**Background**

Installers end four-pair data cables at wall plates and patch panels, often in poor light and without a punch-down tool to hand. We need an unshielded Category 5e keystone jack: an RJ45 socket that ends one cable, entering straight from the rear, by hand. We are a connector maker that moulds, stamps and solders. We will make 1,000,000 a year.

**Goals**

- All eight wires are connected in one squeeze between thumb and finger, with 100 N at most.
- The jack clicks into the panel from behind. One finger frees it with 30 N at most, without a tool, while its neighbours stay in place.
- The installer can secure the jacket with his own 2.5 mm cable tie.

**Constraints**

- Panel: keystone, face 14.5 × 16.0 mm, rear opening 14.7 × 19.3 mm in a plate 1.5 to 2 mm thick, whose front lies 8.3 mm behind the jack's face.
- Plug: RJ45 to IEC 60603-7, cavity 11.9 × 6.8 mm, eight contacts at 1.02 mm pitch. Each contact presses with 0.98 N or more; the plug enters with 22 N at most and its catch holds 49 N. Life is 750 matings.
- Cable: jacket 5 to 6.35 mm, solid wires 23 to 26 AWG, 0.75 to 1.15 mm over the insulation.
- Crosstalk loss at 100 MHz: at least 43 dB near-end and 35 dB far-end.
- Current: 1.5 A per contact.
- Overall: at most 42 mm front to back, 19 mm wide and 26 mm high, so that jacks stand side by side in shallow boxes.
- Dry indoor use, −10 to 60 °C; plastics of flame class V-0.
- Our plating shop has no reel-to-reel line, so it can't plate in stripes.

---

**Eight wires against one thumb**

The hard requirement is the squeeze. An insulation displacement contact (IDC), a slotted fork that cuts through the insulation and grips the copper, needs no stripping of the single wires. I allow 25 N per wire as it passes the fork's throat, so 200 N for eight. A cap pushed straight on by thumb fails at once against the 100 N limit. I need a lever, and it must stay on the jack, because the installer carries no tool.

One hinged cover could drive the cap. At the throat, 1.2 mm before home, the cover touches the cap about 4.5 mm off the pivot's line, while the thumb at the rear edge has about 16 mm. One cover would need 200 × 4.5 / 16 = 56 N before friction, and I expect friction to double that. It would also push on one edge of the cap and tilt it. Two covers, above and below, take 100 N each, need 28 N each before friction, and cancel each other's sideways push. I choose two.

**Where the forks and the board go**

Eight forks in one row at 2.7 mm pitch would be 7 × 2.7 + 2.25 = 21 mm wide, over the 19 mm limit. Two rows of four take 10.4 mm, so I set them 5.7 mm above and below the cable's axis, pointing rearward. One cap moving along the axis then serves all eight.

Pair 3-6 straddles pair 4-5 in an RJ45 plug, so plain metal paths from plug to wire would couple too much. A circuit board between them can carry small compensating capacitances. Laid along the axis, it would make the forks stand up and down, and the wires would have to enter from two sides. I stand it across the axis: 1.6 mm of FR4 takes little length, and springs and forks both pass straight through it.

**The plug's end**

The springs are phosphor bronze, 0.48 × 0.5 mm. Stainless steel would have several times the resistance at 1.5 A. Each runs forward under the roof, loops at 1.7 mm behind the face and slopes back down at 23°. A plug lifts it to about 17°. I estimate 1.0 N with the lowest blade, 1.4 N normally and 2.0 N with the highest. The blade acts about 5.6 mm from the loop, and the section modulus is 0.48 × 0.5² / 6 = 0.02 mm³, so 1.4 N gives about 390 MPa and 2.0 N about 560 MPa. That calls for spring-hard strip. The springs are stamped in a progressive die and gilded over nickel; without a reel-to-reel line they are gilded all over.

Their tails are staggered, 1 mm above and below the axis. In a single row, 0.85 mm holes at 1.02 pitch would leave 0.17 mm of board between them. Two spring shapes are the price.

If the springs stood on the board alone, each plug would work their solder joints. I mould a PBT-GF30 holder round their legs. It stands on the board and slides between rails and roof in the housing, so the plug's lift goes into the roof. The tips rest in a comb with 0.6 mm slots.

The housing is PC-ABS V0, moulded along the plug's axis. The rear core forms the catch shoulders, 1.7 mm behind the face, and side slides form the windows. Two low steps stop the plug's body at 7.8 mm.

**A latch long enough to bend**

Underneath, a fixed ramp and a rib hold the panel's lower edge; on top, a sprung wedge must sink about 1.2 mm from its free height to pass the hole. Rooted in the housing, which ends at 14.2 mm, the latch would have 4.8 mm to bend in, in front of a 1.1 mm upright: 1.5 × 1.1 × 1.2 / 4.8² = 9% strain, too much for any stiff V-0 plastic. I root it on the IDC block behind, which gives 8.9 mm. With a rigid root it takes about 14 N; the upright and shelf under it also give, and I estimate 8 N, or 8 × 8.9 / 1.9 mm³ = 37 MPa. Acetal would flex well but isn't V-0. The block is PC V0.

**Forks, block and cap**

The fork is 0.4 mm phosphor bronze, tinned, with a 0.32 mm slot. A 24 AWG copper of 0.51 mm spreads the tines by 0.095 mm each. The wire lies 3.2 mm from their root; an estimated 14 N there gives 14 × 3.2 / (0.4 × 0.965² / 6) = 720 MPa, about the elastic limit. A 23 AWG wire asks for 720 × 0.127 / 0.095 = 960 MPa and sets them. That stays open: a wider slot would weaken the grip on 26 AWG, so longer tines or stronger strip must be worked out before release.

Each fork's shoulders stand on the block's floor, so the wires' thrust stays out of the board. The needle-eye tail, 1.2 mm wide, presses into a 1.1 mm hole, which keeps solder heat away from the block.

The block snaps into the housing with two barbed arms. The cap, also PC V0, has two guides that enter behind those arms and lock them. Its notches hold the wires, and pairs of stuffers push on both sides of each fork.

**The covers**

Both are PC-ABS V0, each from a plain two-plate mould. Press blocks 8.2 mm behind the pivots bear on the cap. The thrust returns through four 2.4 mm studs, about 50 N each. Grooves in the block lead the studs in over a 0.3 mm ridge; they lean 30° forward, so the thrust meets a full wall. Two hooks on the lower cover snap 0.6 mm behind catches on the upper one, with faces raked 12° so that a pull draws them in. Square holes let the mould form these faces and let a small screwdriver free them. The lower cover carries a saddle for the cable tie.

**Assembly**

1. Mould the holder round the eight springs.
2. Put their tails through the bare board and wave-solder them.
3. Press the forks into the block from behind, then press the board onto their tails with the forks backed by the tool.
4. Slide this unit into the housing until the barbs click. Four small pips crush and take up the end play.
5. Add the cap, then the lower and upper covers, each held 30° open as its studs snap in.

No part is bought in finished: the board is etched, drilled and plated to our own layout. The installer brings his own tie.

**Check against the brief**

- Overall size: met, 37.2 mm long, 17.1 mm wide and 23.3 mm high over the latch, against 42, 19 and 26 mm.
- Keystone face and panel: met. The face is 14.5 × 16 mm, and wedge and lugs leave 2.1 mm for a plate of up to 2 mm, 8.3 mm behind the face.
- RJ45 cavity and pitch: met, 11.9 × 6.8 mm at the comb, opening slightly toward the face, with eight contacts at 1.02 mm.
- Squeeze of 100 N: to be tested. With friction I estimate 55 N at the covers' rear edges, 16 mm behind the pivots. Each cover has a single grip rib 11.2 mm behind them, where thumb and finger need 55 × 16 / 11.2 = 79 N. A second rib 2.2 mm ahead of it would ask for 98 N, which is at the limit, and a third for 129 N, which is over it, so I leave those out. The test must show that thumbs do land on the rib. Farther back, the square holes and the lower cover's rounded heel leave no room for ribs.
- Release at 30 N: to be tested. The finger can only press behind the panel, about 5 mm from the latch's root, where a rigid root would ask for 35 N. With the give of upright and shelf I expect about 20 N, which puts 20 × 5 / 1.9 = 53 MPa on the root; the test must show that it springs back. Pulling and tilting free the jack without touching its neighbours.
- Contact force of 0.98 N: to be tested; 1.0 N with the lowest blade leaves almost no margin, so more preload must be worked out.
- Insertion at 22 N: to be tested. Eight springs at 2.0 N give 16 × (0.42 + 0.3) = 12 N, and the plug's tab adds to it.
- Catch at 49 N: to be tested. The shoulders offer 2 × 1.12 × 0.95 mm, so 23 MPa with full contact.
- 750 matings: to be tested, on gold over nickel.
- Crosstalk: to be tested. I estimate 47 dB near-end and 36 dB far-end; the board's tracks and compensating plates aren't in the model yet, and must be laid out, then tuned on first samples.
- 1.5 A: to be tested for the whole path. The spring itself has about 16 mΩ, which makes 0.04 W.
- Cable: met for the jacket, with a hole of at least 6.4 mm for 6.35 mm. The thickest insulation, 1.15 mm, is squeezed into the cap's 0.7 mm notches and the block's 1.1 mm slots, and 23 AWG copper sets the tines, so those joints are to be tested once longer tines or stronger strip have been worked out.
- Cable tie: met, with 2.8 mm between rear wall and lip for the 2.5 mm tie.
- V-0: not shown yet. The plastics are V-0 types, but grades with that class at the 1.1 mm walls must be named.
- −10 to 60 °C: to be tested on snaps and wire joints; PC-ABS, the softest plastic, keeps its shape to about 80 °C.
- 1,000,000 a year: mould cavities and the rates of stamping and assembly have still to be worked out.

Two more weak spots remain. A six-position telephone plug can permanently bend contacts 1 and 8; either the springs must be reshaped to bear that lift, or the buyer must say whether a warning will do. And each fork's shoulders bear on only 0.34 mm² of the block, so 25 N means 74 MPa for a moment, near what PC can carry; the fork's grip in its pocket helps by an amount I can't yet state, so first samples must show that the shoulders don't sink in; if they do, they must be widened.

design.py (build123d, millimetres) builds the pieces and their assembly, and ends with product, the parts list, where each made piece names the folder of its shop programs. Its other words: bodies: what moves as one, the first standing still; joins: how the copies of a body hold; joints: a tree, each at 0 in the pose drawn; after: joints that move first; holds_by: the pair that keeps a setting, or hand, or load; flexible: thin and springy; stops: copies that meet at the end of a range; followers: pushed along until they touch; order: each copy with the way it comes from, and how far; show: about six seconds of the product at work; stands: false if it is held, hung or bolted down; mounted: what a wall, door or bench holds; comes_out: pulls right out; pushed: stays until it is moved on; part_of: the larger machine; limbs: a latch, tab or flap that bends as part of its piece; yearly: how many are made in a year; spec: the ratings, loads, sizes and flows of such a product; turn: leaves its place by turning; tools: tool points with their payload.

FILE: design.py
"""Toolless Cat5e keystone jack. Pieces are drawn about the cable's axis (y), the face at y = 0."""
from math import cos, radians, sin, tan

from build123d import *


DRAFT = 0.5
LEAN = tan(radians(DRAFT))
WALL, PLAY, INSIDE_R = 1.1, 0.1, 0.25
FIT = 0.2  # between two mouldings, where a catch must still click in or a piece still slide

# Front housing
FACE_W, FACE_H = 14.5, 16  # keystone face
HOUSING_END, EDGE_R = 14.2, 0.35
FLARE_Y, FLARE_Z = 12.4, -9.6
RIM_W, RIM_Y, RIM_Z = 10.8, (13.9, 15.2), 9.2
LABEL_W, LABEL_Z, LABEL_DEPTH = 12.9, (4.1, 7.2), 0.3
JACK_W, JACK_H, JACK_FLOOR = 11.9, 6.8, -4  # RJ45 jack, IEC 60603-7
JACK_ROOF = JACK_FLOOR + JACK_H
NOTCHES = [(6.3, -5.9), (4.06, -6.85)]  # RJ45 latch slots: width, floor
CATCH_Y, LEAD_IN = 1.7, 0.3  # RJ45 catch, which ends at most 2.4 behind the face
PLUG_STOP, STOP_X, STOP_Z = CATCH_Y + 6.1, 5.1, -1.4  # RJ45 plug body, 5.89 from its latch shoulder
COMB_Y, COMB_SLOT, TOOTH_H = PLUG_STOP + 1.5, 0.6, 1  # RJ45 plug, whose blades' end may stand 1.45 ahead of its body
ROOM_X, ROOM_Z, LEDGE_Z, LEDGE_END = 6.1, 7, -5.6, 9.6
BROW_T, RAIL_X, RAIL_Z = 1.3, 4.4, 3.8
PANEL_Y = (8.3, 10.4)  # keystone panel, 1.5 to 2 thick with a hole of 14.7 x 19.3, between wedge and lugs
RAMP_W, RAMP_H = 10, 1.3  # keystone ramp underneath, and a rib behind the panel's edge
PIP_X, PIP_Z, PIP_D, PIP_CRUSH = 6.7, 6, 0.7, 0.04
NOSE_Y, HALF_W = 5.8, 8.5
LUG_Z, LUG_BEVEL, PLATE_Y = (3.5, 5.9), 1.2, 11.9
TAB_ROOT, TAB_END = (13.7, 3.55), (15.9, 2.3)
WINDOW_Y, WINDOW_Z = (13, 14.5), 2.3
BLOCK_Y = HOUSING_END + PLAY  # the block's face, on the housing's pips

# Circuit board
BOARD_W, BOARD_H, BOARD_T = 12, 13.8, 1.6
BOARD_Y = BLOCK_Y - BOARD_T
BOARD_NOTCH_X, BOARD_NOTCH_Z = 5.1, 2.6
SPRING_HOLE, IDC_HOLE, TAIL_OUT = 0.85, 1.1, 0.6

# Spring contacts and their holder
PITCH, SPRING_W, SPRING_T, BEND_R = 1.02, 0.48, 0.5, 1  # RJ45 contacts
PIN_X = [(i - 3.5) * PITCH for i in range(8)]
TAIL_Z = (1, -1)  # odd pins, even pins
SPRING_PADS = [(x, TAIL_Z[i % 2]) for i, x in enumerate(PIN_X)]
RISER_Y, LOOP_Y, LEG_Z = BOARD_Y - BEND_R - SPRING_T / 2, 1.7, (5.5, 6.75)  # the leg rises toward the loop
BEAM_Z, BEAM_L, BEAM_ANGLE, PRELOAD = 4, 9.2, 23, 1  # a plug lifts the beam 0.5, to 17 degrees, against 1.4 N
BEAM_TIP = (LOOP_Y + BEAM_L * cos(radians(BEAM_ANGLE)), BEAM_Z - BEAM_L * sin(radians(BEAM_ANGLE)))
HOLDER_Y, HOLDER_STEP = 7.5, 4.9

# IDC forks, for 23 to 26 AWG
IDC_PITCH, IDC_Z, IDC_T = 2.7, 5.7, 0.4
IDC_X = [(i - 1.5) * IDC_PITCH for i in range(4)]
IDC_Y = BLOCK_Y + 1  # their shoulders stand in the block, which so takes the wires' thrust
IDC_L, IDC_ROOT, IDC_W = 7.1, 1.5, (2.15, 2.25, 1.85)  # width at the shoulders, at the tines' root where it bites into its pocket, and at the tips
IDC_SLOT, IDC_MOUTH, IDC_MOUTH_L, POCKET = 0.32, 1.2, 1.6, (2.3, 0.65)
EYE_W, EYE_Y, POINT_W = 0.32, (-2.6, -0.7), (0.4, 0.95)
SWELL_W, SWELL_RAMP = IDC_HOLE + 0.1, 0.65  # the press-fit tail is wider than its hole, which squeezes the eye
IDC_END = BOARD_Y - TAIL_OUT - IDC_Y
IDC_FLANK = [(POINT_W[0] / 2, IDC_END), (POINT_W[1] / 2, EYE_Y[0]), (SWELL_W / 2, EYE_Y[0] + SWELL_RAMP), (SWELL_W / 2, EYE_Y[1] - SWELL_RAMP),
             (POINT_W[1] / 2, EYE_Y[1]), (POINT_W[1] / 2, 0), (IDC_W[0] / 2, 0), (IDC_W[1] / 2, IDC_ROOT), (IDC_W[2] / 2, IDC_L)]
IDC_PLACES = [(x, z) for z in (IDC_Z, -IDC_Z) for x in IDC_X]

# IDC block with the panel latch
BLOCK_X, BLOCK_Z = 7.15, 8.9
FLOOR_Y, BLOCK_END, ROW_T, KEY_X, KEY_Z = 16.4, 22.6, 2.6, (5.5, 6), 9.1
ROW_Z = (IDC_Z - ROW_T / 2, IDC_Z + ROW_T / 2)
SPIGOT_W, SPIGOT_Z, SPIGOT_L = 8, 7.9, 1.1
WIRE_D, WIRE_Y, WIRE_SLOT = 1, 20, 1.1  # insulated wire as it lies in the fork
ARM_T, ARM_Z, ARM_CUT, ARM_ROOT, BARB_H = 1.2, 2.25, 2.95, 20.6, 0.7
ARM_X, GUIDE_X = BLOCK_X - ARM_T, 4.7  # the cap's guides fill the room between these, and lock the arms
PIVOT_Y, PIVOT_Z, PIVOT_D, PIVOT_SNAP = 16.6, 7.9, 2.6, 0.3
GROOVE_ANGLE, GROOVE_L, RIDGE_L = 30, 3, 1.7  # the covers go on opened by this angle; lengths from the pivot
KNUCKLE_X, KNUCKLE_OUT, KNUCKLE_Z, KNUCKLE_END, KNUCKLE_BEVEL = 5.5, 7.2, 10.2, 18.9, 1.2
LATCH_W, LATCH_ROOT, LATCH_END = (9.7, 10.4), 17.2, 18.3  # width at the tip and at the root
LATCH_UNDER, LATCH_TOP, WEDGE_Z = (10.3, 10.05), (11.45, 11.1), 12.6  # heights in front and at the root; the wedge sinks 1.2 to pass a keystone hole

# Wire cap
CAP_X, CAP_T, BRACKET_T, BRACKET_Y = 7, 1.2, 1.1, 19
CAP_Z = ROW_Z[1] + PLAY + BRACKET_T
CABLE_D, NOTCH_W, SUPPORT_L = 6.5, 0.7, 3  # passes a jacket of 6.35 (TIA-568), pinches wires from 0.75
STUFFER_GAP, GUIDE_END, GUIDE_Z = 0.8, 14.8, 2
PAD_X, PAD_Y, PAD_Z, PAD_R = 5.6, 24.8, 6, 3

# Covers
ROOF_Z, COVER_R, SEAM, SEAM_GAP = 10.6, 0.5, 0.05, 0.15
CHEEK_X = HALF_W - WALL
CHEEK_BEVEL, CUTOUT_Y, REAR_Y = 1.9, 19.4, 33.4
STEP_Y, STEP_Z = 31.2, 2.35  # the seam steps down at the rear
BULGE_Z, SKIRT_Y, SKIRT_Z, HEEL_R = 4.7, 35.9, -7.3, 4.2
GRIP_Y, GRIP_L, GRIP_W, GRIP_H = 27.8, 13.4, 1.2, 0.25  # far from the pivots, to keep the squeeze under 100 N
CORE_HOLE, CORE_HOLE_X, CORE_HOLE_Y = 1.5, 6.75, 30.6
STUD_D, STUD_X, PRESS_T = PIVOT_D - FIT, 6.2, 1.4
HOOK_X, HOOK_Z, HOOK_BITE, HOOK_W, HOOK_RAKE = 6.6, 2, 0.6, 1.2, 12  # raked so that a pull draws the hooks in
TONGUE_W, TONGUE_T, TONGUE_TOP = 3.6, 1.5, 4.1
FORK_W, FORK_Z = 9.8, 7.5  # cable entry, with room for the strap and the head of the installer's 2.5 tie
SADDLE_W, SADDLE_Z, TIE_END, TIE_LIP, TIE_DIP = 6, 4.7, 37.2, 0.6, 0.4
TONGUE_X = CORE_HOLE_X - CORE_HOLE / 2
AXIS_Z = ROOF_Z + GRIP_H


def across(y, way=1):
    """A plane across the cable that looks to the rear, or with -1 to the front."""
    return Plane((0, y, 0), x_dir=(-way, 0, 0), z_dir=(0, way, 0))


def downward(z):
    return Plane((0, 0, z), x_dir=(-1, 0, 0), z_dir=(0, 0, -1))


def side(x):
    return Plane.YZ.offset(x)


def span(u0, u1, v0, v1, mode=Mode.ADD):
    """A rectangle by its four edges."""
    with Locations(((u0 + u1) / 2, (v0 + v1) / 2)):
        Rectangle(abs(u1 - u0), abs(v1 - v0), mode=mode)


def outline(*corners, mode=Mode.ADD):
    """A polygon; a third number rounds that corner."""
    with BuildSketch() as sketch:
        Polygon(*[c[:2] for c in corners], align=None)
        for u, v, r in (c for c in corners if len(c) == 3):
            fillet(sketch.vertices().sort_by_distance((u, v, 0))[0], r)
    add(sketch.sketch, mode=mode)


def up_and_down(half):
    """The corners of an upper half, followed by their mirror image."""
    return [*half, *[(u, -v, *r) for u, v, *r in reversed(half)]]


def left_and_right(half):
    return [*half, *[(-u, v, *r) for u, v, *r in reversed(half) if u]]


def plug_room():
    """The RJ45 cavity, of the standard's size at the comb; the plug's body stops on the step at its foot."""
    grow = COMB_Y * LEAN
    with BuildPart() as room:
        with BuildSketch(across(0)):
            span(-JACK_W / 2 - grow, JACK_W / 2 + grow, JACK_FLOOR - grow, JACK_ROOF + grow)
        extrude(amount=COMB_Y, taper=DRAFT)
        with BuildSketch(side(0)):
            span(PLUG_STOP, COMB_Y, LEDGE_Z, STOP_Z)
        extrude(amount=HALF_W, both=True, mode=Mode.SUBTRACT)
    return room.part


def comb():
    """A bar behind the plug. The springs' tips press on the floors of its slots, and the plug's own slots guide them while it lifts them."""
    floor, top = -SPRING_T / 2, TOOTH_H - SPRING_T / 2
    with BuildPart() as bar:
        with BuildSketch(Plane((0, *BEAM_TIP), x_dir=(-1, 0, 0), z_dir=(0, cos(radians(BEAM_ANGLE)), -sin(radians(BEAM_ANGLE))))):
            span(-ROOM_X, ROOM_X, LEDGE_Z, top)
            with Locations(*[(x, 0) for x in PIN_X]):
                outline(*left_and_right([(COMB_SLOT / 2, floor), (COMB_SLOT / 2, top - 0.2), (COMB_SLOT / 2 + 0.08, top)]), mode=Mode.SUBTRACT)
        extrude(amount=BEAM_L, both=True)
        with BuildSketch(across(COMB_Y)):
            span(-ROOM_X, ROOM_X, STOP_Z + FIT, JACK_ROOF)
        extrude(amount=WALL, mode=Mode.INTERSECT)
    return bar.part


def make_housing():
    x, z = FACE_W / 2, FACE_H / 2
    with BuildPart() as housing:
        with BuildSketch(side(0)):
            outline((0, -z), (FLARE_Y, -z), (HOUSING_END, FLARE_Z), (HOUSING_END, z + HOUSING_END * LEAN), (0, z))
        extrude(amount=x, both=True)
        fillet([e for e in housing.edges() if e.center().Y < HOUSING_END - PLAY and abs(e.center().Y - FLARE_Y) > PLAY], EDGE_R)
        with BuildSketch(side(0)):  # rim under the latch
            outline((RIM_Y[0], ROOM_Z), (RIM_Y[1], ROOM_Z), (RIM_Y[1], RIM_Z), (RIM_Y[0], RIM_Z, 0.6))
        extrude(amount=RIM_W / 2, both=True)
        with BuildSketch(side(0)):  # fixed ramp, and the rib about which the jack is swung into the panel
            outline((NOSE_Y, -z), (PANEL_Y[0] - 0.5, -z - RAMP_H), (PANEL_Y[0], -z - RAMP_H), (PANEL_Y[0], -z))
            outline((PANEL_Y[1], -z), (PANEL_Y[1] + 0.4, -z - RAMP_H), (PANEL_Y[1] + WALL, -z - RAMP_H), (PANEL_Y[1] + WALL, -z))
        extrude(amount=RAMP_W / 2, both=True)
        with BuildSketch(side(x), side(-HALF_W)):  # side plates with the stop lugs
            outline(*up_and_down([(PLATE_Y, LUG_Z[0]), (PANEL_Y[1], LUG_Z[0], 0.3), (PANEL_Y[1], LUG_Z[1] - LUG_BEVEL, 0.8),
                                  (PANEL_Y[1] + LUG_BEVEL, LUG_Z[1], 1.2), (TAB_ROOT[0], LUG_Z[1], 0.3), TAB_ROOT, TAB_END]))
        extrude(amount=HALF_W - x)
        fillet([e for e in housing.edges() if abs(e.center().X) > HALF_W - PLAY], 0.2)
        with BuildSketch(side(0)):  # windows for the block's barbs
            span(*WINDOW_Y, -WINDOW_Z, WINDOW_Z)
        extrude(amount=HALF_W, both=True, mode=Mode.SUBTRACT)
        with BuildSketch(across(0)):
            span(-LABEL_W / 2, LABEL_W / 2, *LABEL_Z)
        extrude(amount=LABEL_DEPTH, taper=10, mode=Mode.SUBTRACT)
        add(plug_room(), mode=Mode.SUBTRACT)
        with BuildSketch(across(0)):  # the plug's latch catches behind the shoulders between these slots
            for width, floor in NOTCHES:
                span(-width / 2, width / 2, floor, 0)
        extrude(amount=CATCH_Y, mode=Mode.SUBTRACT)
        chamfer(housing.faces().sort_by(Axis.Y)[0].inner_wires().sort_by(Axis.Z)[0].edges(), LEAD_IN)
        rooms = [(CATCH_Y, ROOM_X, -ROOM_Z, LEDGE_Z), (CATCH_Y, NOTCHES[0][0] / 2 + PLAY, LEDGE_Z - 1, 0),  # under and between the ledges
                 (BROW_T, ROOM_X, RAIL_Z, ROOM_Z), (CATCH_Y, RAIL_X, 0, RAIL_Z + 1),  # above and between the rails
                 (PLUG_STOP, STOP_X, JACK_FLOOR - PLAY, RAIL_Z + 1), (LEDGE_END, STOP_X, LEDGE_Z - 1, 0),  # for the plug's nose and the contacts' tails
                 (BOARD_Y - PLAY, ROOM_X, -ROOM_Z, ROOM_Z),  # for the board
                 (BLOCK_Y - SPIGOT_L - PLAY, (SPIGOT_W + PLAY) / 2, -SPIGOT_Z - PLAY / 2, 0)]  # for the block's spigot
        for front, half, floor, roof in rooms:
            with BuildSketch(across(HOUSING_END, -1)):
                span(-half, half, floor, roof)
            extrude(amount=HOUSING_END - front, taper=DRAFT, mode=Mode.SUBTRACT)
        add(comb())
        with BuildSketch(across(HOUSING_END)):  # pips that crush, and keep the block tight on its barbs
            with GridLocations(2 * PIP_X, 2 * PIP_Z, 2, 2):
                Circle(PIP_D / 2)
        extrude(amount=PLAY + PIP_CRUSH, taper=45)
    return housing.part


def spring_path(tail_z):
    """Corners of a spring's centre line, from its tail to its tip."""
    return [(BLOCK_Y + TAIL_OUT, tail_z), (RISER_Y, tail_z), (RISER_Y, LEG_Z[0]), (LOOP_Y, LEG_Z[1]), (LOOP_Y, BEAM_Z), BEAM_TIP]


def make_spring(tail_z, width=SPRING_W):
    with BuildPart() as spring:
        with BuildLine(side(0)):
            FilletPolyline(*spring_path(tail_z), radius=BEND_R + SPRING_T / 2)
        with BuildSketch(across(BLOCK_Y + TAIL_OUT)):
            with Locations((0, tail_z)):
                Rectangle(width, SPRING_T)
        sweep()
    return spring.part


def make_odd_spring():
    return make_spring(TAIL_Z[0])


def make_even_spring():
    return make_spring(TAIL_Z[1])


def spring_row():
    return [Pos(x, 0, 0) * make_spring(z) for x, z in SPRING_PADS]


def make_holder():
    """Moulded round the springs' legs. It stands on the board and slides in between the housing's rails and roof."""
    foot, top, relief = RAIL_Z + PLAY, ROOM_Z - PLAY, BOARD_Y - TAIL_OUT - FIT
    with BuildPart() as holder:
        with BuildSketch(side(0)):  # the step clears the forks' tails
            outline((HOLDER_Y, foot, 0.4), (BOARD_Y, foot), (BOARD_Y, HOLDER_STEP), (relief, HOLDER_STEP, INSIDE_R), (relief, top), (HOLDER_Y, top, 0.4))
        extrude(amount=ROOM_X - PLAY, taper=DRAFT)
        mirror(about=Plane.YZ)
        add(spring_row(), mode=Mode.SUBTRACT)
    return holder.part


def make_idc():
    """A flat fork with long, tapered tines and a needle-eye tail; the V leads the wire between the cutting edges."""
    with BuildPart() as idc:
        with BuildSketch():
            outline(*left_and_right([*IDC_FLANK, (IDC_MOUTH / 2, IDC_L), (0, IDC_L - IDC_MOUTH_L)]))
            with Locations((0, IDC_L)):
                SlotOverall(2 * (IDC_L - IDC_ROOT), IDC_SLOT, rotation=90, mode=Mode.SUBTRACT)
            with Locations((0, sum(EYE_Y) / 2)):
                SlotOverall(EYE_Y[1] - EYE_Y[0], EYE_W, rotation=90, mode=Mode.SUBTRACT)
        extrude(amount=IDC_T)
    return idc.part


def make_board():
    with BuildPart() as board:
        with BuildSketch():
            Rectangle(BOARD_W, BOARD_H)
            with Locations((BOARD_NOTCH_X + 1, 0), (-BOARD_NOTCH_X - 1, 0)):  # room for the block's arms
                RectangleRounded(2, 2 * BOARD_NOTCH_Z, 0.5, mode=Mode.SUBTRACT)
            with Locations(*SPRING_PADS):
                Circle(SPRING_HOLE / 2, mode=Mode.SUBTRACT)
            with Locations(*IDC_PLACES):
                Circle(IDC_HOLE / 2, mode=Mode.SUBTRACT)
        extrude(amount=BOARD_T)
    return board.part


def pivot_holes():
    """Four holes, each with a groove whose floor leads its stud in over a low ridge. It leans forward, so the wires' thrust meets a full wall."""
    ridge = STUD_X + PIVOT_SNAP
    with BuildPart() as holes:
        with BuildSketch(side(KNUCKLE_X)):
            with Locations((PIVOT_Y, PIVOT_Z)):
                Circle(PIVOT_D / 2)
        extrude(amount=KNUCKLE_OUT - KNUCKLE_X)
        with BuildSketch(Plane(Location((0, PIVOT_Y, PIVOT_Z), (90 + GROOVE_ANGLE, 0, 0)))):
            outline((ridge, 0), (KNUCKLE_OUT, 0), (KNUCKLE_OUT, GROOVE_L), (STUD_X - PLAY, GROOVE_L), (STUD_X - PLAY, RIDGE_L + 0.6), (ridge, RIDGE_L))
        extrude(amount=PIVOT_D / 2, both=True)
        mirror(about=Plane.YZ)
        mirror(about=Plane.XY)
    return holes.part

def make_block():
    rim, shelf = RIM_Y[1] + SEAM_GAP, BLOCK_Z - 1
    with BuildPart() as block:
        with BuildSketch(side(0)):  # panel latch
            outline((NOSE_Y, LATCH_UNDER[0]), (LATCH_ROOT, LATCH_UNDER[1], 0.55), (LATCH_ROOT, BLOCK_Z, 0.55), (FLOOR_Y, BLOCK_Z), (FLOOR_Y, shelf), (LATCH_END, shelf),
                    (LATCH_END, LATCH_TOP[1], 1.4), (PANEL_Y[0], LATCH_TOP[0]), (PANEL_Y[0], WEDGE_Z, 0.1), (NOSE_Y, LATCH_UNDER[0] + 0.15))
        extrude(amount=KNUCKLE_X, both=True)
        with BuildSketch(Plane.XY.offset(BLOCK_Z)):
            outline(*left_and_right([(LATCH_W[0] / 2, NOSE_Y, 0.3), (LATCH_W[1] / 2, LATCH_ROOT), (LATCH_W[1] / 2, LATCH_END)]))
        extrude(amount=WEDGE_Z, mode=Mode.INTERSECT)
        top = block.faces().filter_by(lambda f: f.normal_at().Z > 0.99).sort_by(SortBy.AREA)[-1]
        flanks = top.edges().sort_by(Axis.X)
        fillet([flanks[0], flanks[-1]], 0.3)
        with BuildSketch(side(0)):  # floor, and the shelf that carries the latch
            outline((BLOCK_Y, KNUCKLE_BEVEL - KNUCKLE_Z), (BLOCK_Y + KNUCKLE_BEVEL, -KNUCKLE_Z, 0.6), (FLOOR_Y, -KNUCKLE_Z), (FLOOR_Y, shelf),
                    (LATCH_END, shelf), (LATCH_END, BLOCK_Z), (rim, BLOCK_Z), (rim, ROOM_Z - PLAY / 2), (BLOCK_Y, ROOM_Z - PLAY / 2))
        extrude(amount=KNUCKLE_X, both=True)
        with BuildSketch(across(FLOOR_Y)):  # a rib stiffens the shelf
            span(-WALL / 2, WALL / 2, IDC_Z, BLOCK_Z)
        extrude(amount=LATCH_END - FLOOR_Y)
        with BuildSketch(across(BLOCK_Y, -1)):  # spigot
            span(-SPIGOT_W / 2, SPIGOT_W / 2, -SPIGOT_Z, -ROOM_Z)
        extrude(amount=SPIGOT_L, taper=2 * DRAFT)
        with BuildSketch(side(KNUCKLE_X), side(-KNUCKLE_OUT)):  # knuckles for the covers
            outline(*up_and_down([(BLOCK_Y, KNUCKLE_Z - KNUCKLE_BEVEL), (BLOCK_Y + KNUCKLE_BEVEL, KNUCKLE_Z, 0.6), (KNUCKLE_END, KNUCKLE_Z, 1),
                                  (KNUCKLE_END, IDC_Z), (FLOOR_Y, IDC_Z)]))
        extrude(amount=KNUCKLE_OUT - KNUCKLE_X)
        with BuildSketch(across(FLOOR_Y)):  # two rows between two side walls
            Rectangle(2 * BLOCK_X, 2 * ROW_Z[1])
            for s in (1, -1):  # ribs behind the knuckles; the wider pair lets the cap on one way only
                span(s * KEY_X[0], s * BLOCK_X, 0, KEY_Z)
                span(s * KEY_X[1], s * BLOCK_X, 0, -KEY_Z)
        extrude(amount=BLOCK_END - FLOOR_Y, taper=DRAFT)
        for wider, depth, taper in ((PLAY, BLOCK_END - FLOOR_Y, DRAFT), (2 * LEAD_IN + PLAY, LEAD_IN, 45)):  # the well and its lead-in
            with BuildSketch(across(BLOCK_END, -1)):
                Rectangle(2 * ARM_X + wider, 2 * ROW_Z[0] + wider)
            extrude(amount=depth, taper=taper, mode=Mode.SUBTRACT)
        with BuildSketch(across(BLOCK_Y)):  # two arms are cut free, with room to spring in
            for s in (1, -1):
                span(s * GUIDE_X, s * ARM_X, -ARM_CUT, ARM_CUT)
        extrude(amount=FLOOR_Y - BLOCK_Y, mode=Mode.SUBTRACT)
        with BuildSketch(side(ARM_X - PLAY), side(-KNUCKLE_OUT)):
            for s in (1, -1):
                outline((BLOCK_Y, s * ARM_Z), (ARM_ROOT, s * ARM_Z, 0.3), (ARM_ROOT, s * ARM_CUT, 0.3), (BLOCK_Y, s * ARM_CUT))
        extrude(amount=KNUCKLE_OUT - ARM_X + PLAY, mode=Mode.SUBTRACT)
        with BuildSketch():  # barbs
            for s in (1, -1):
                tip, nose, face = s * (BLOCK_X + BARB_H), WINDOW_Y[0] + FIT, WINDOW_Y[1]
                outline((s * ARM_X, nose), (s * BLOCK_X, nose), (tip, face - 0.2), (tip, face), (s * ARM_X, face))
        extrude(amount=ARM_Z, both=True)
        add(pivot_holes(), mode=Mode.SUBTRACT)
        with BuildSketch(across(BLOCK_Y)):  # holes for the forks' tails, and a recess for the springs' solder joints
            Rectangle(2 * ARM_X, 2 * ARM_Z)
            with Locations(*IDC_PLACES):
                Rectangle(SWELL_W + PLAY, IDC_T + PLAY)
        extrude(amount=IDC_Y - BLOCK_Y, mode=Mode.SUBTRACT)
        with BuildSketch(across(BLOCK_END, -1)):  # pockets for the forks
            with Locations(*IDC_PLACES):
                Rectangle(*POCKET)
        extrude(amount=BLOCK_END - IDC_Y, taper=DRAFT, mode=Mode.SUBTRACT)
        with BuildSketch():  # wire slots
            with Locations(*[(x, 0) for x in IDC_X]):
                outline(*left_and_right([(WIRE_SLOT / 2, WIRE_Y - WIRE_D / 2 - FIT), (WIRE_SLOT / 2, BLOCK_END - 2 * LEAD_IN), (WIRE_SLOT / 2 + LEAD_IN, BLOCK_END)]))
        extrude(amount=ROW_Z[1], both=True, mode=Mode.SUBTRACT)
    return block.part


def make_cap():
    """Each wire bridges an inner and an outer bracket, and two stuffers push it home on both sides of its fork."""
    inner, outer, back, seat = ROW_Z[0] - PLAY, ROW_Z[1] + PLAY, BLOCK_END + CAP_T, WIRE_Y + WIRE_D / 2
    with BuildPart() as cap:
        with BuildSketch(across(BLOCK_END, -1)):  # two pointed guides find the block's well before the brackets do
            for s in (1, -1):
                span(s * GUIDE_X, s * (ARM_X - PLAY / 2), -inner, inner)
        extrude(amount=BLOCK_END - GUIDE_END, taper=DRAFT)
        with BuildSketch(side(0)):
            outline(*up_and_down([(GUIDE_END, GUIDE_Z), (FLOOR_Y + FIT, GUIDE_Z), (BRACKET_Y - 0.5, inner), (BLOCK_END, inner)]))
        extrude(amount=CAP_X, both=True, mode=Mode.INTERSECT)
        chamfer(cap.edges().group_by(Axis.Y)[0].filter_by(Axis.Z), INSIDE_R)
        with BuildSketch(across(BLOCK_END)):
            Rectangle(2 * CAP_X, 2 * CAP_Z)
        extrude(amount=CAP_T)
        with BuildSketch(across(BLOCK_END, -1)):  # the wide lower bracket can't pass the block's upper ribs
            for s, key in zip((1, -1), KEY_X):
                span(-GUIDE_X - FIT, GUIDE_X + FIT, s * (inner - BRACKET_T), s * inner)
                span(PLAY - key, key - PLAY, s * outer, s * CAP_Z)
        extrude(amount=BLOCK_END - BRACKET_Y, taper=DRAFT)
        with BuildSketch(across(BLOCK_END, -1)):  # stuffers, which enter the block's wire slots
            with Locations(*IDC_PLACES):
                Rectangle(WIRE_SLOT - FIT, ROW_T + BRACKET_T)
                Rectangle(WIRE_SLOT, STUFFER_GAP, mode=Mode.SUBTRACT)
        extrude(amount=BLOCK_END - seat, taper=DRAFT)
        with BuildSketch():  # notches pinch the insulation
            with Locations(*[(x, BRACKET_Y) for x in IDC_X]):
                SlotOverall(2 * (seat - BRACKET_Y), NOTCH_W, rotation=90)
                Rectangle(NOTCH_W + FIT, NOTCH_W + FIT, rotation=45)
        extrude(amount=CAP_Z, both=True, mode=Mode.SUBTRACT)
        with BuildSketch(side(PAD_X), side(-CAP_X)):  # ribs on which the covers push
            outline(*up_and_down([(back, CAP_Z), (PAD_Y, PAD_Z, PAD_R)]))
        extrude(amount=CAP_X - PAD_X)
        with BuildSketch(across(back)):  # half-round cable support
            Circle(CABLE_D / 2 + WALL)
            span(-CAP_X, CAP_X, 0, CAP_Z, Mode.SUBTRACT)
        extrude(amount=SUPPORT_L, taper=DRAFT)
        with BuildSketch(across(back + SUPPORT_L, -1)):
            Circle(CABLE_D / 2)
        extrude(amount=CAP_T + SUPPORT_L, taper=DRAFT, mode=Mode.SUBTRACT)
    return cap.part


# Both covers are drawn roof up. Their sides, from the seam round the front to the roof:
CHEEK_Y = TAB_ROOT[0] + SEAM_GAP
CHEEK_FOOT = [(TAB_END[0] + SEAM_GAP, SEAM), (TAB_END[0] + SEAM_GAP, TAB_END[1] + PLAY), (CHEEK_Y, TAB_ROOT[1] + PLAY)]
CHEEK = [*CHEEK_FOOT, (CHEEK_Y + 0.05, ROOF_Z - CHEEK_BEVEL, 1.2), (CHEEK_Y + CHEEK_BEVEL, ROOF_Z, 1.2)]
UPPER_SEAM = [(SKIRT_Y + 0.07, SKIRT_Z), (REAR_Y + 0.2, SKIRT_Z), (REAR_Y + SEAM_GAP, -STEP_Z), (STEP_Y + PLAY, SEAM)]
UPPER_REAR = [(REAR_Y - 0.06, ROOF_Z, 1.4), (REAR_Y, BULGE_Z, 2), (SKIRT_Y, 0, 6)]
UPPER_INSIDE = [(REAR_Y - WALL - 0.06, ROOF_Z - WALL, 0.6), (REAR_Y - WALL, BULGE_Z - 0.3, 3), (SKIRT_Y - WALL, -0.3, 5), (SKIRT_Y - WALL + 0.1, -ROOF_Z)]
LOWER_SEAM = [(REAR_Y, STEP_Z + PLAY), (STEP_Y - PLAY, SEAM)]
LOWER_REAR = [(REAR_Y - 0.08, ROOF_Z, HEEL_R)]
LOWER_INSIDE = [(REAR_Y - WALL - 0.08, ROOF_Z - WALL, HEEL_R - WALL), (REAR_Y - WALL + 0.1, -ROOF_Z)]


def drafted(corners, half):
    """A side view drawn across the width, which is 2 x half at the seam and narrows toward the roof."""
    with BuildPart() as body:
        with BuildSketch(side(0)):
            outline(*corners)
        extrude(amount=half + 1, both=True)
        with BuildSketch(across(0)):
            Trapezoid(2 * (half + AXIS_Z * LEAN), 2 * AXIS_Z, 90 - DRAFT)
        extrude(amount=TIE_END, mode=Mode.INTERSECT)
    return body.part


def cover_room(inside):
    with BuildPart() as room:
        add(drafted([(0, -ROOF_Z), (0, ROOF_Z - WALL), *inside], CHEEK_X))
        flanks = room.faces().sort_by(Axis.X)
        fillet([e for f in (flanks[0], flanks[-1]) for e in f.edges() if e.center().Y > PLAY and e.center().Z > PLAY - ROOF_Z], COVER_R)
    return room.part


def cutout():
    """Where the roof leaves room for the latch and the knuckles."""
    x = CHEEK_X - PIVOT_Z * LEAN
    with BuildPart() as room:
        with BuildSketch(Plane.XY.offset(PIVOT_Z)):
            outline(*left_and_right([(x, 0), (x, CUTOUT_Y, COVER_R)]))
        extrude(amount=AXIS_Z - PIVOT_Z)
    return room.part


def core_pins(z):
    """The square holes, through which the mould forms the hooks' faces about height z and a screwdriver frees them."""
    with BuildPart() as pins:
        with BuildSketch(downward(ROOF_Z)):
            with Locations((CORE_HOLE_X, CORE_HOLE_Y), (-CORE_HOLE_X, CORE_HOLE_Y)):
                Rectangle(CORE_HOLE, CORE_HOLE)
        extrude(amount=ROOF_Z - z + FIT, taper=DRAFT)
    return pins.part


def cover_shell(rear, seam, inside):
    with BuildPart() as shell:
        add(drafted([*CHEEK, *rear, *seam], HALF_W))
        sides = shell.faces().sort_by(Axis.X)
        on_seam = lambda e: all(any(abs(v.Y - y) + abs(v.Z - z) < 0.01 for y, z in CHEEK_FOOT + seam) for v in e.vertices())
        fillet([e for f in (sides[0], sides[-1]) for e in f.edges() if not on_seam(e)], COVER_R)
        add(cover_room(inside), mode=Mode.SUBTRACT)
        add(cutout(), mode=Mode.SUBTRACT)
        with BuildSketch(Plane.XY.offset(ROOF_Z)):  # grip rib
            with Locations((0, GRIP_Y)):
                SlotOverall(GRIP_L, GRIP_W)
        extrude(amount=GRIP_H, taper=40)
        with BuildSketch(downward(ROOF_Z - WALL)):  # press blocks, which meet those of the other cover
            for s in (1, -1):
                span(s * PAD_X, s * (CHEEK_X + 0.3), PAD_Y, PAD_Y + PRESS_T)
        extrude(amount=ROOF_Z - WALL, taper=DRAFT)
        with BuildSketch(side(STUD_X), side(-CHEEK_X)):  # pivot studs
            with Locations((PIVOT_Y, PIVOT_Z)):
                Circle(STUD_D / 2)
        extrude(amount=CHEEK_X - STUD_X)
    return shell.part


def cable_fork():
    """The upper cover's rear wall straddles the cable."""
    with BuildPart() as fork:
        with BuildSketch(across(REAR_Y - 2)):
            outline(*left_and_right([(FORK_W / 2 + (ROOF_Z + FORK_Z) * LEAN, -ROOF_Z), (FORK_W / 2, FORK_Z, 2.5)]))
        extrude(amount=10)
    return fork.part


def raked(x, z):
    """Height at x of a hook's or a catch's face that lies at z in the middle of the bite, in the upper cover's frame."""
    return z - (x - HOOK_X) * tan(radians(HOOK_RAKE))


def make_upper_cover():
    tip, root = HOOK_X - HOOK_BITE / 2, CHEEK_X + PLAY
    with BuildPart() as cover:
        add(cover_shell(UPPER_REAR, UPPER_SEAM, UPPER_INSIDE))
        add(cable_fork(), mode=Mode.SUBTRACT)
        add(core_pins(HOOK_Z), mode=Mode.SUBTRACT)
        with BuildSketch(across(CORE_HOLE_Y)):  # catches
            for s in (1, -1):
                outline((s * tip, raked(tip, HOOK_Z)), (s * root, raked(root, HOOK_Z)), (s * root, SEAM), (s * (tip + HOOK_BITE), SEAM), (s * tip, HOOK_Z - HOOK_BITE))
        extrude(amount=HOOK_W / 2, both=True)
    return cover.part


def make_lower_cover():
    tip, rear, face = HOOK_X + HOOK_BITE / 2, CORE_HOLE_Y + CORE_HOLE / 2 - 2 * WALL * LEAN, HOOK_Z + FIT
    with BuildPart() as cover:
        add(cover_shell(LOWER_REAR, LOWER_SEAM, LOWER_INSIDE))
        with BuildSketch(downward(ROOF_Z - WALL + PLAY)):  # spring tongues
            for s in (1, -1):
                span(s * (TONGUE_X - TONGUE_T), s * (TONGUE_X + 0.25), rear - TONGUE_W, rear)
        extrude(amount=ROOF_Z - WALL + PLAY + TONGUE_TOP, taper=DRAFT)
        add(core_pins(-face), mode=Mode.SUBTRACT)
        with BuildSketch(across(CORE_HOLE_Y)):  # hooks with a lead-in
            for s in (1, -1):
                outline((s * TONGUE_X, -raked(TONGUE_X, face)), (s * tip, -raked(tip, face)), (s * tip, -face - 0.4), (s * TONGUE_X, -TONGUE_TOP))
        extrude(amount=HOOK_W / 2, both=True)
        for y, z in ((REAR_Y - 0.8, SADDLE_Z), (TIE_END - 1, SADDLE_Z + TIE_LIP)):  # saddle and lip for a tie
            with BuildSketch(across(y)):
                outline(*left_and_right([(SADDLE_W / 2, STEP_Z + PLAY), (SADDLE_W / 2, z, 1)]))
            extrude(amount=TIE_END - y)
        for y, end, dip in ((rear + 0.5, TIE_END, 0), (REAR_Y, TIE_END - 1, TIE_DIP)):  # the tie draws the jacket into a dip of the trough
            with BuildSketch(across(y)):
                Circle(CABLE_D / 2 + dip)
            extrude(amount=end - y, mode=Mode.SUBTRACT)
    return cover.part


if __name__ == "__main__":
    odd, even, idc = make_odd_spring(), make_even_spring(), make_idc()
    assembly = Compound(children=[
        Location((0, 0, AXIS_Z)) * make_housing(),  # Housing-1
        Location((0, 0, AXIS_Z)) * make_holder(),  # Contact holder-1
        *[Location((x, 0, AXIS_Z)) * odd for x in PIN_X[0::2]],  # Odd spring contact
        *[Location((x, 0, AXIS_Z)) * even for x in PIN_X[1::2]],  # Even spring contact
        Location((0, BLOCK_Y, AXIS_Z), (90, 0, 0)) * make_board(),  # Circuit board-1
        *[Location((x, IDC_Y, AXIS_Z + z - IDC_T / 2)) * idc for x, z in IDC_PLACES],  # IDC contact
        Location((0, 0, AXIS_Z)) * make_block(),  # IDC block-1
        Location((0, 0, AXIS_Z)) * make_cap(),  # Wire cap-1
        Location((0, 0, AXIS_Z)) * make_upper_cover(),  # Upper cover-1
        Location((0, 0, AXIS_Z), (0, 180, 0)) * make_lower_cover(),  # Lower cover-1
    ])

SPRINGS = [f"{kind} spring contact-{n}" for kind in ("Odd", "Even") for n in range(1, 5)]
IDCS = [f"IDC contact-{n}" for n in range(1, 9)]
WHITE = "#f2f2f4 plastic"
OPEN = {"upper": 73, "lower": 132, "latch": 11.2, "hook": 5.2}
TONGUE_MID, TONGUE_ROOT = TONGUE_X - TONGUE_T / 2, ROOF_Z - 2.6
HOOKS_IN, HOOKS_OUT = {"left hook": OPEN["hook"], "right hook": OPEN["hook"]}, {"left hook": 0, "right hook": 0}
product = {
    "name": "Toolless Cat5e keystone jack",
    "yearly": 1000000,
    "pieces": {
        "Housing": {"folder": "housing", "material": "PC-ABS V0", "finish": WHITE},
        "Contact holder": {"folder": "holder", "material": "PBT-GF30 V0", "finish": WHITE},
        # springs and forks are spring-hard C5210 strip; the springs are gilded all over, not in a stripe on the reel
        "Odd spring contact": {"folder": "odd_spring", "material": "phosphor bronze", "finish": "gold", "flexible": True},
        "Even spring contact": {"folder": "even_spring", "material": "phosphor bronze", "finish": "gold", "flexible": True},
        "Circuit board": {"folder": "board", "material": "FR4", "finish": "green plastic"},
        "IDC contact": {"folder": "idc", "material": "phosphor bronze", "finish": "tin"},
        "IDC block": {"folder": "block", "material": "PC V0", "finish": WHITE},
        "Wire cap": {"folder": "cap", "material": "PC V0", "finish": WHITE},
        "Upper cover": {"folder": "upper_cover", "material": "PC-ABS V0", "finish": WHITE},
        "Lower cover": {"folder": "lower_cover", "material": "PC-ABS V0", "finish": WHITE},
    },
    "bodies": {"jack": ["Housing-1"], "upper cover": ["Upper cover-1"], "lower cover": ["Lower cover-1"], "wire cap": ["Wire cap-1"]},
    "joins": [["IDC block-1", "Housing-1", "snap"], ["Upper cover-1", "IDC block-1", "snap"], ["Lower cover-1", "IDC block-1", "snap"],
              *[["Contact holder-1", spring, "overmould"] for spring in SPRINGS], *[[spring, "Circuit board-1", "solder"] for spring in SPRINGS],
              *[[fork, seat, "press"] for fork in IDCS for seat in ("IDC block-1", "Circuit board-1")]],
    "joints": [
        {"name": "upper", "type": "hinge", "on": "jack", "moves": "upper cover", "at": [0, PIVOT_Y, AXIS_Z + PIVOT_Z], "axis": [1, 0, 0], "range": [0, OPEN["upper"]],
         "after": HOOKS_IN, "holds_by": ["Upper cover-1", "Lower cover-1"]},
        {"name": "lower", "type": "hinge", "on": "jack", "moves": "lower cover", "at": [0, PIVOT_Y, AXIS_Z - PIVOT_Z], "axis": [-1, 0, 0], "range": [0, OPEN["lower"]],
         "after": {"upper": 60}, "holds_by": ["Lower cover-1", "Upper cover-1"]},
        {"name": "cap", "type": "slide", "on": "jack", "moves": "wire cap", "at": [0, BLOCK_END, AXIS_Z], "axis": [0, 1, 0], "range": [0, 12],
         "after": {"upper": 60, "lower": 60}, "comes_out": True},
    ],
    "limbs": [
        {"name": "latch", "of": "IDC block-1", "box": [[PLAY - KNUCKLE_X, NOSE_Y - 1, BLOCK_Z + PLAY], [KNUCKLE_X - PLAY, LATCH_END + 1, WEDGE_Z + 1]],
         "at": [0, (LATCH_ROOT + LATCH_END) / 2, AXIS_Z + BLOCK_Z + PLAY], "axis": [1, 0, 0], "range": [0, OPEN["latch"]]},
        *[{"name": name, "of": "Lower cover-1", "box": [[s * TONGUE_MID - 1.8, CORE_HOLE_Y - TONGUE_W, -TONGUE_TOP - 1], [s * TONGUE_MID + 1.8, CORE_HOLE_Y + 1, TONGUE_ROOT]],
           "at": [-s * TONGUE_MID, CORE_HOLE_Y, AXIS_Z - TONGUE_ROOT], "axis": [0, s, 0], "range": [0, OPEN["hook"]]} for name, s in (("left hook", 1), ("right hook", -1))],
    ],
    "followers": [{"joint": "cap", "between": ["Wire cap-1", "Upper cover-1"], "pushed": True}],  # both covers push alike
    "stops": [{"joint": "upper", "at": 0, "between": ["Upper cover-1", "Lower cover-1"]},
              {"joint": "upper", "at": OPEN["upper"], "between": ["Upper cover-1", "latch"]},
              {"joint": "lower", "at": OPEN["lower"], "between": ["Lower cover-1", "Housing-1"]},
              {"joint": "latch", "at": OPEN["latch"], "between": ["latch", "Housing-1"]},
              {"joint": "cap", "at": 0, "between": ["Wire cap-1", "IDC block-1"]}],
    "order": [
        {"group": "contact insert", "steps": [{"put": SPRINGS}, {"put": ["Contact holder-1"], "from": [1, 0, 0], "travel": 14}]},  # in the holder's mould
        # the springs are wave-soldered on the bare board, which is then pressed onto the forks' tails
        {"group": "board unit", "steps": [{"put": ["Circuit board-1"]}, {"put": ["@contact insert"], "from": [0, -1, 0], "travel": 5}]},
        {"group": "terminal unit", "steps": [
            {"put": ["IDC block-1"]},
            {"put": IDCS, "from": [0, 1, 0], "travel": 12},
            {"put": ["@board unit"], "from": [0, -1, 0], "travel": 10}]},
        {"put": ["Housing-1"]},
        {"put": ["@terminal unit"], "from": [0, 1, 0], "travel": 16},
        {"put": ["Wire cap-1"], "from": [0, 1, 0], "travel": 10},
        *[{"put": [cover], "from": [0, -sin(radians(GROOVE_ANGLE)), s * cos(radians(GROOVE_ANGLE))], "travel": 22,
           "turn": {"at": [0, PIVOT_Y, AXIS_Z + s * PIVOT_Z], "axis": [s, 0, 0], "angle": GROOVE_ANGLE}} for cover, s in (("Lower cover-1", -1), ("Upper cover-1", 1))],
    ],
    "show": [{"move": move, "seconds": seconds} for move, seconds in (
        (HOOKS_IN, 0.2), ({"upper": 60}, 0.7), ({"lower": 60, **HOOKS_OUT}, 0.6), ({"cap": 10}, 0.7), ({"cap": 2.4}, 0.7),
        ({"upper": 30, "lower": 30}, 0.6), ({"upper": 9, "lower": 9}, 0.8), ({"upper": 6.5, "lower": 6.5, **HOOKS_IN}, 0.2),
        ({"upper": 0, "lower": 0}, 0.3), (HOOKS_OUT, 0.1), ({"latch": OPEN["latch"]}, 0.5), ({"latch": 0}, 0.5))],
    "stands": False, "mounted": ["Housing-1"], "part_of": "patch panel",  # the panel also bears on the block's latch
    "spec": {"mates": [["Housing-1", "keystone jack"], ["Housing-1", "RJ45 jack"]],
             "swap": {"pull": [0, 1, 0], "grip": "Upper cover-1", "release": "latch", "tools": False},  # it tilts off its ramp as it is pulled
             "amps": {"Odd spring contact-1": 1.5, "Even spring contact-1": 1.5, "IDC contact-1": 1.5}, "volts": 57,
             # eight wires at 25 N for the moment that they pass the forks' throats: the forks return this load to the block, not to the panel
             "loads": [{"on": "Wire cap-1", "newtons": 200, "way": [0, 1, 0], "at": [0, WIRE_Y, AXIS_Z]},
                       {"on": "Housing-1", "newtons": 49, "way": [0, -1, 0], "at": [2.6, CATCH_Y, AXIS_Z + NOTCHES[0][1] - 0.4]}]},  # a pull on a latched plug
}
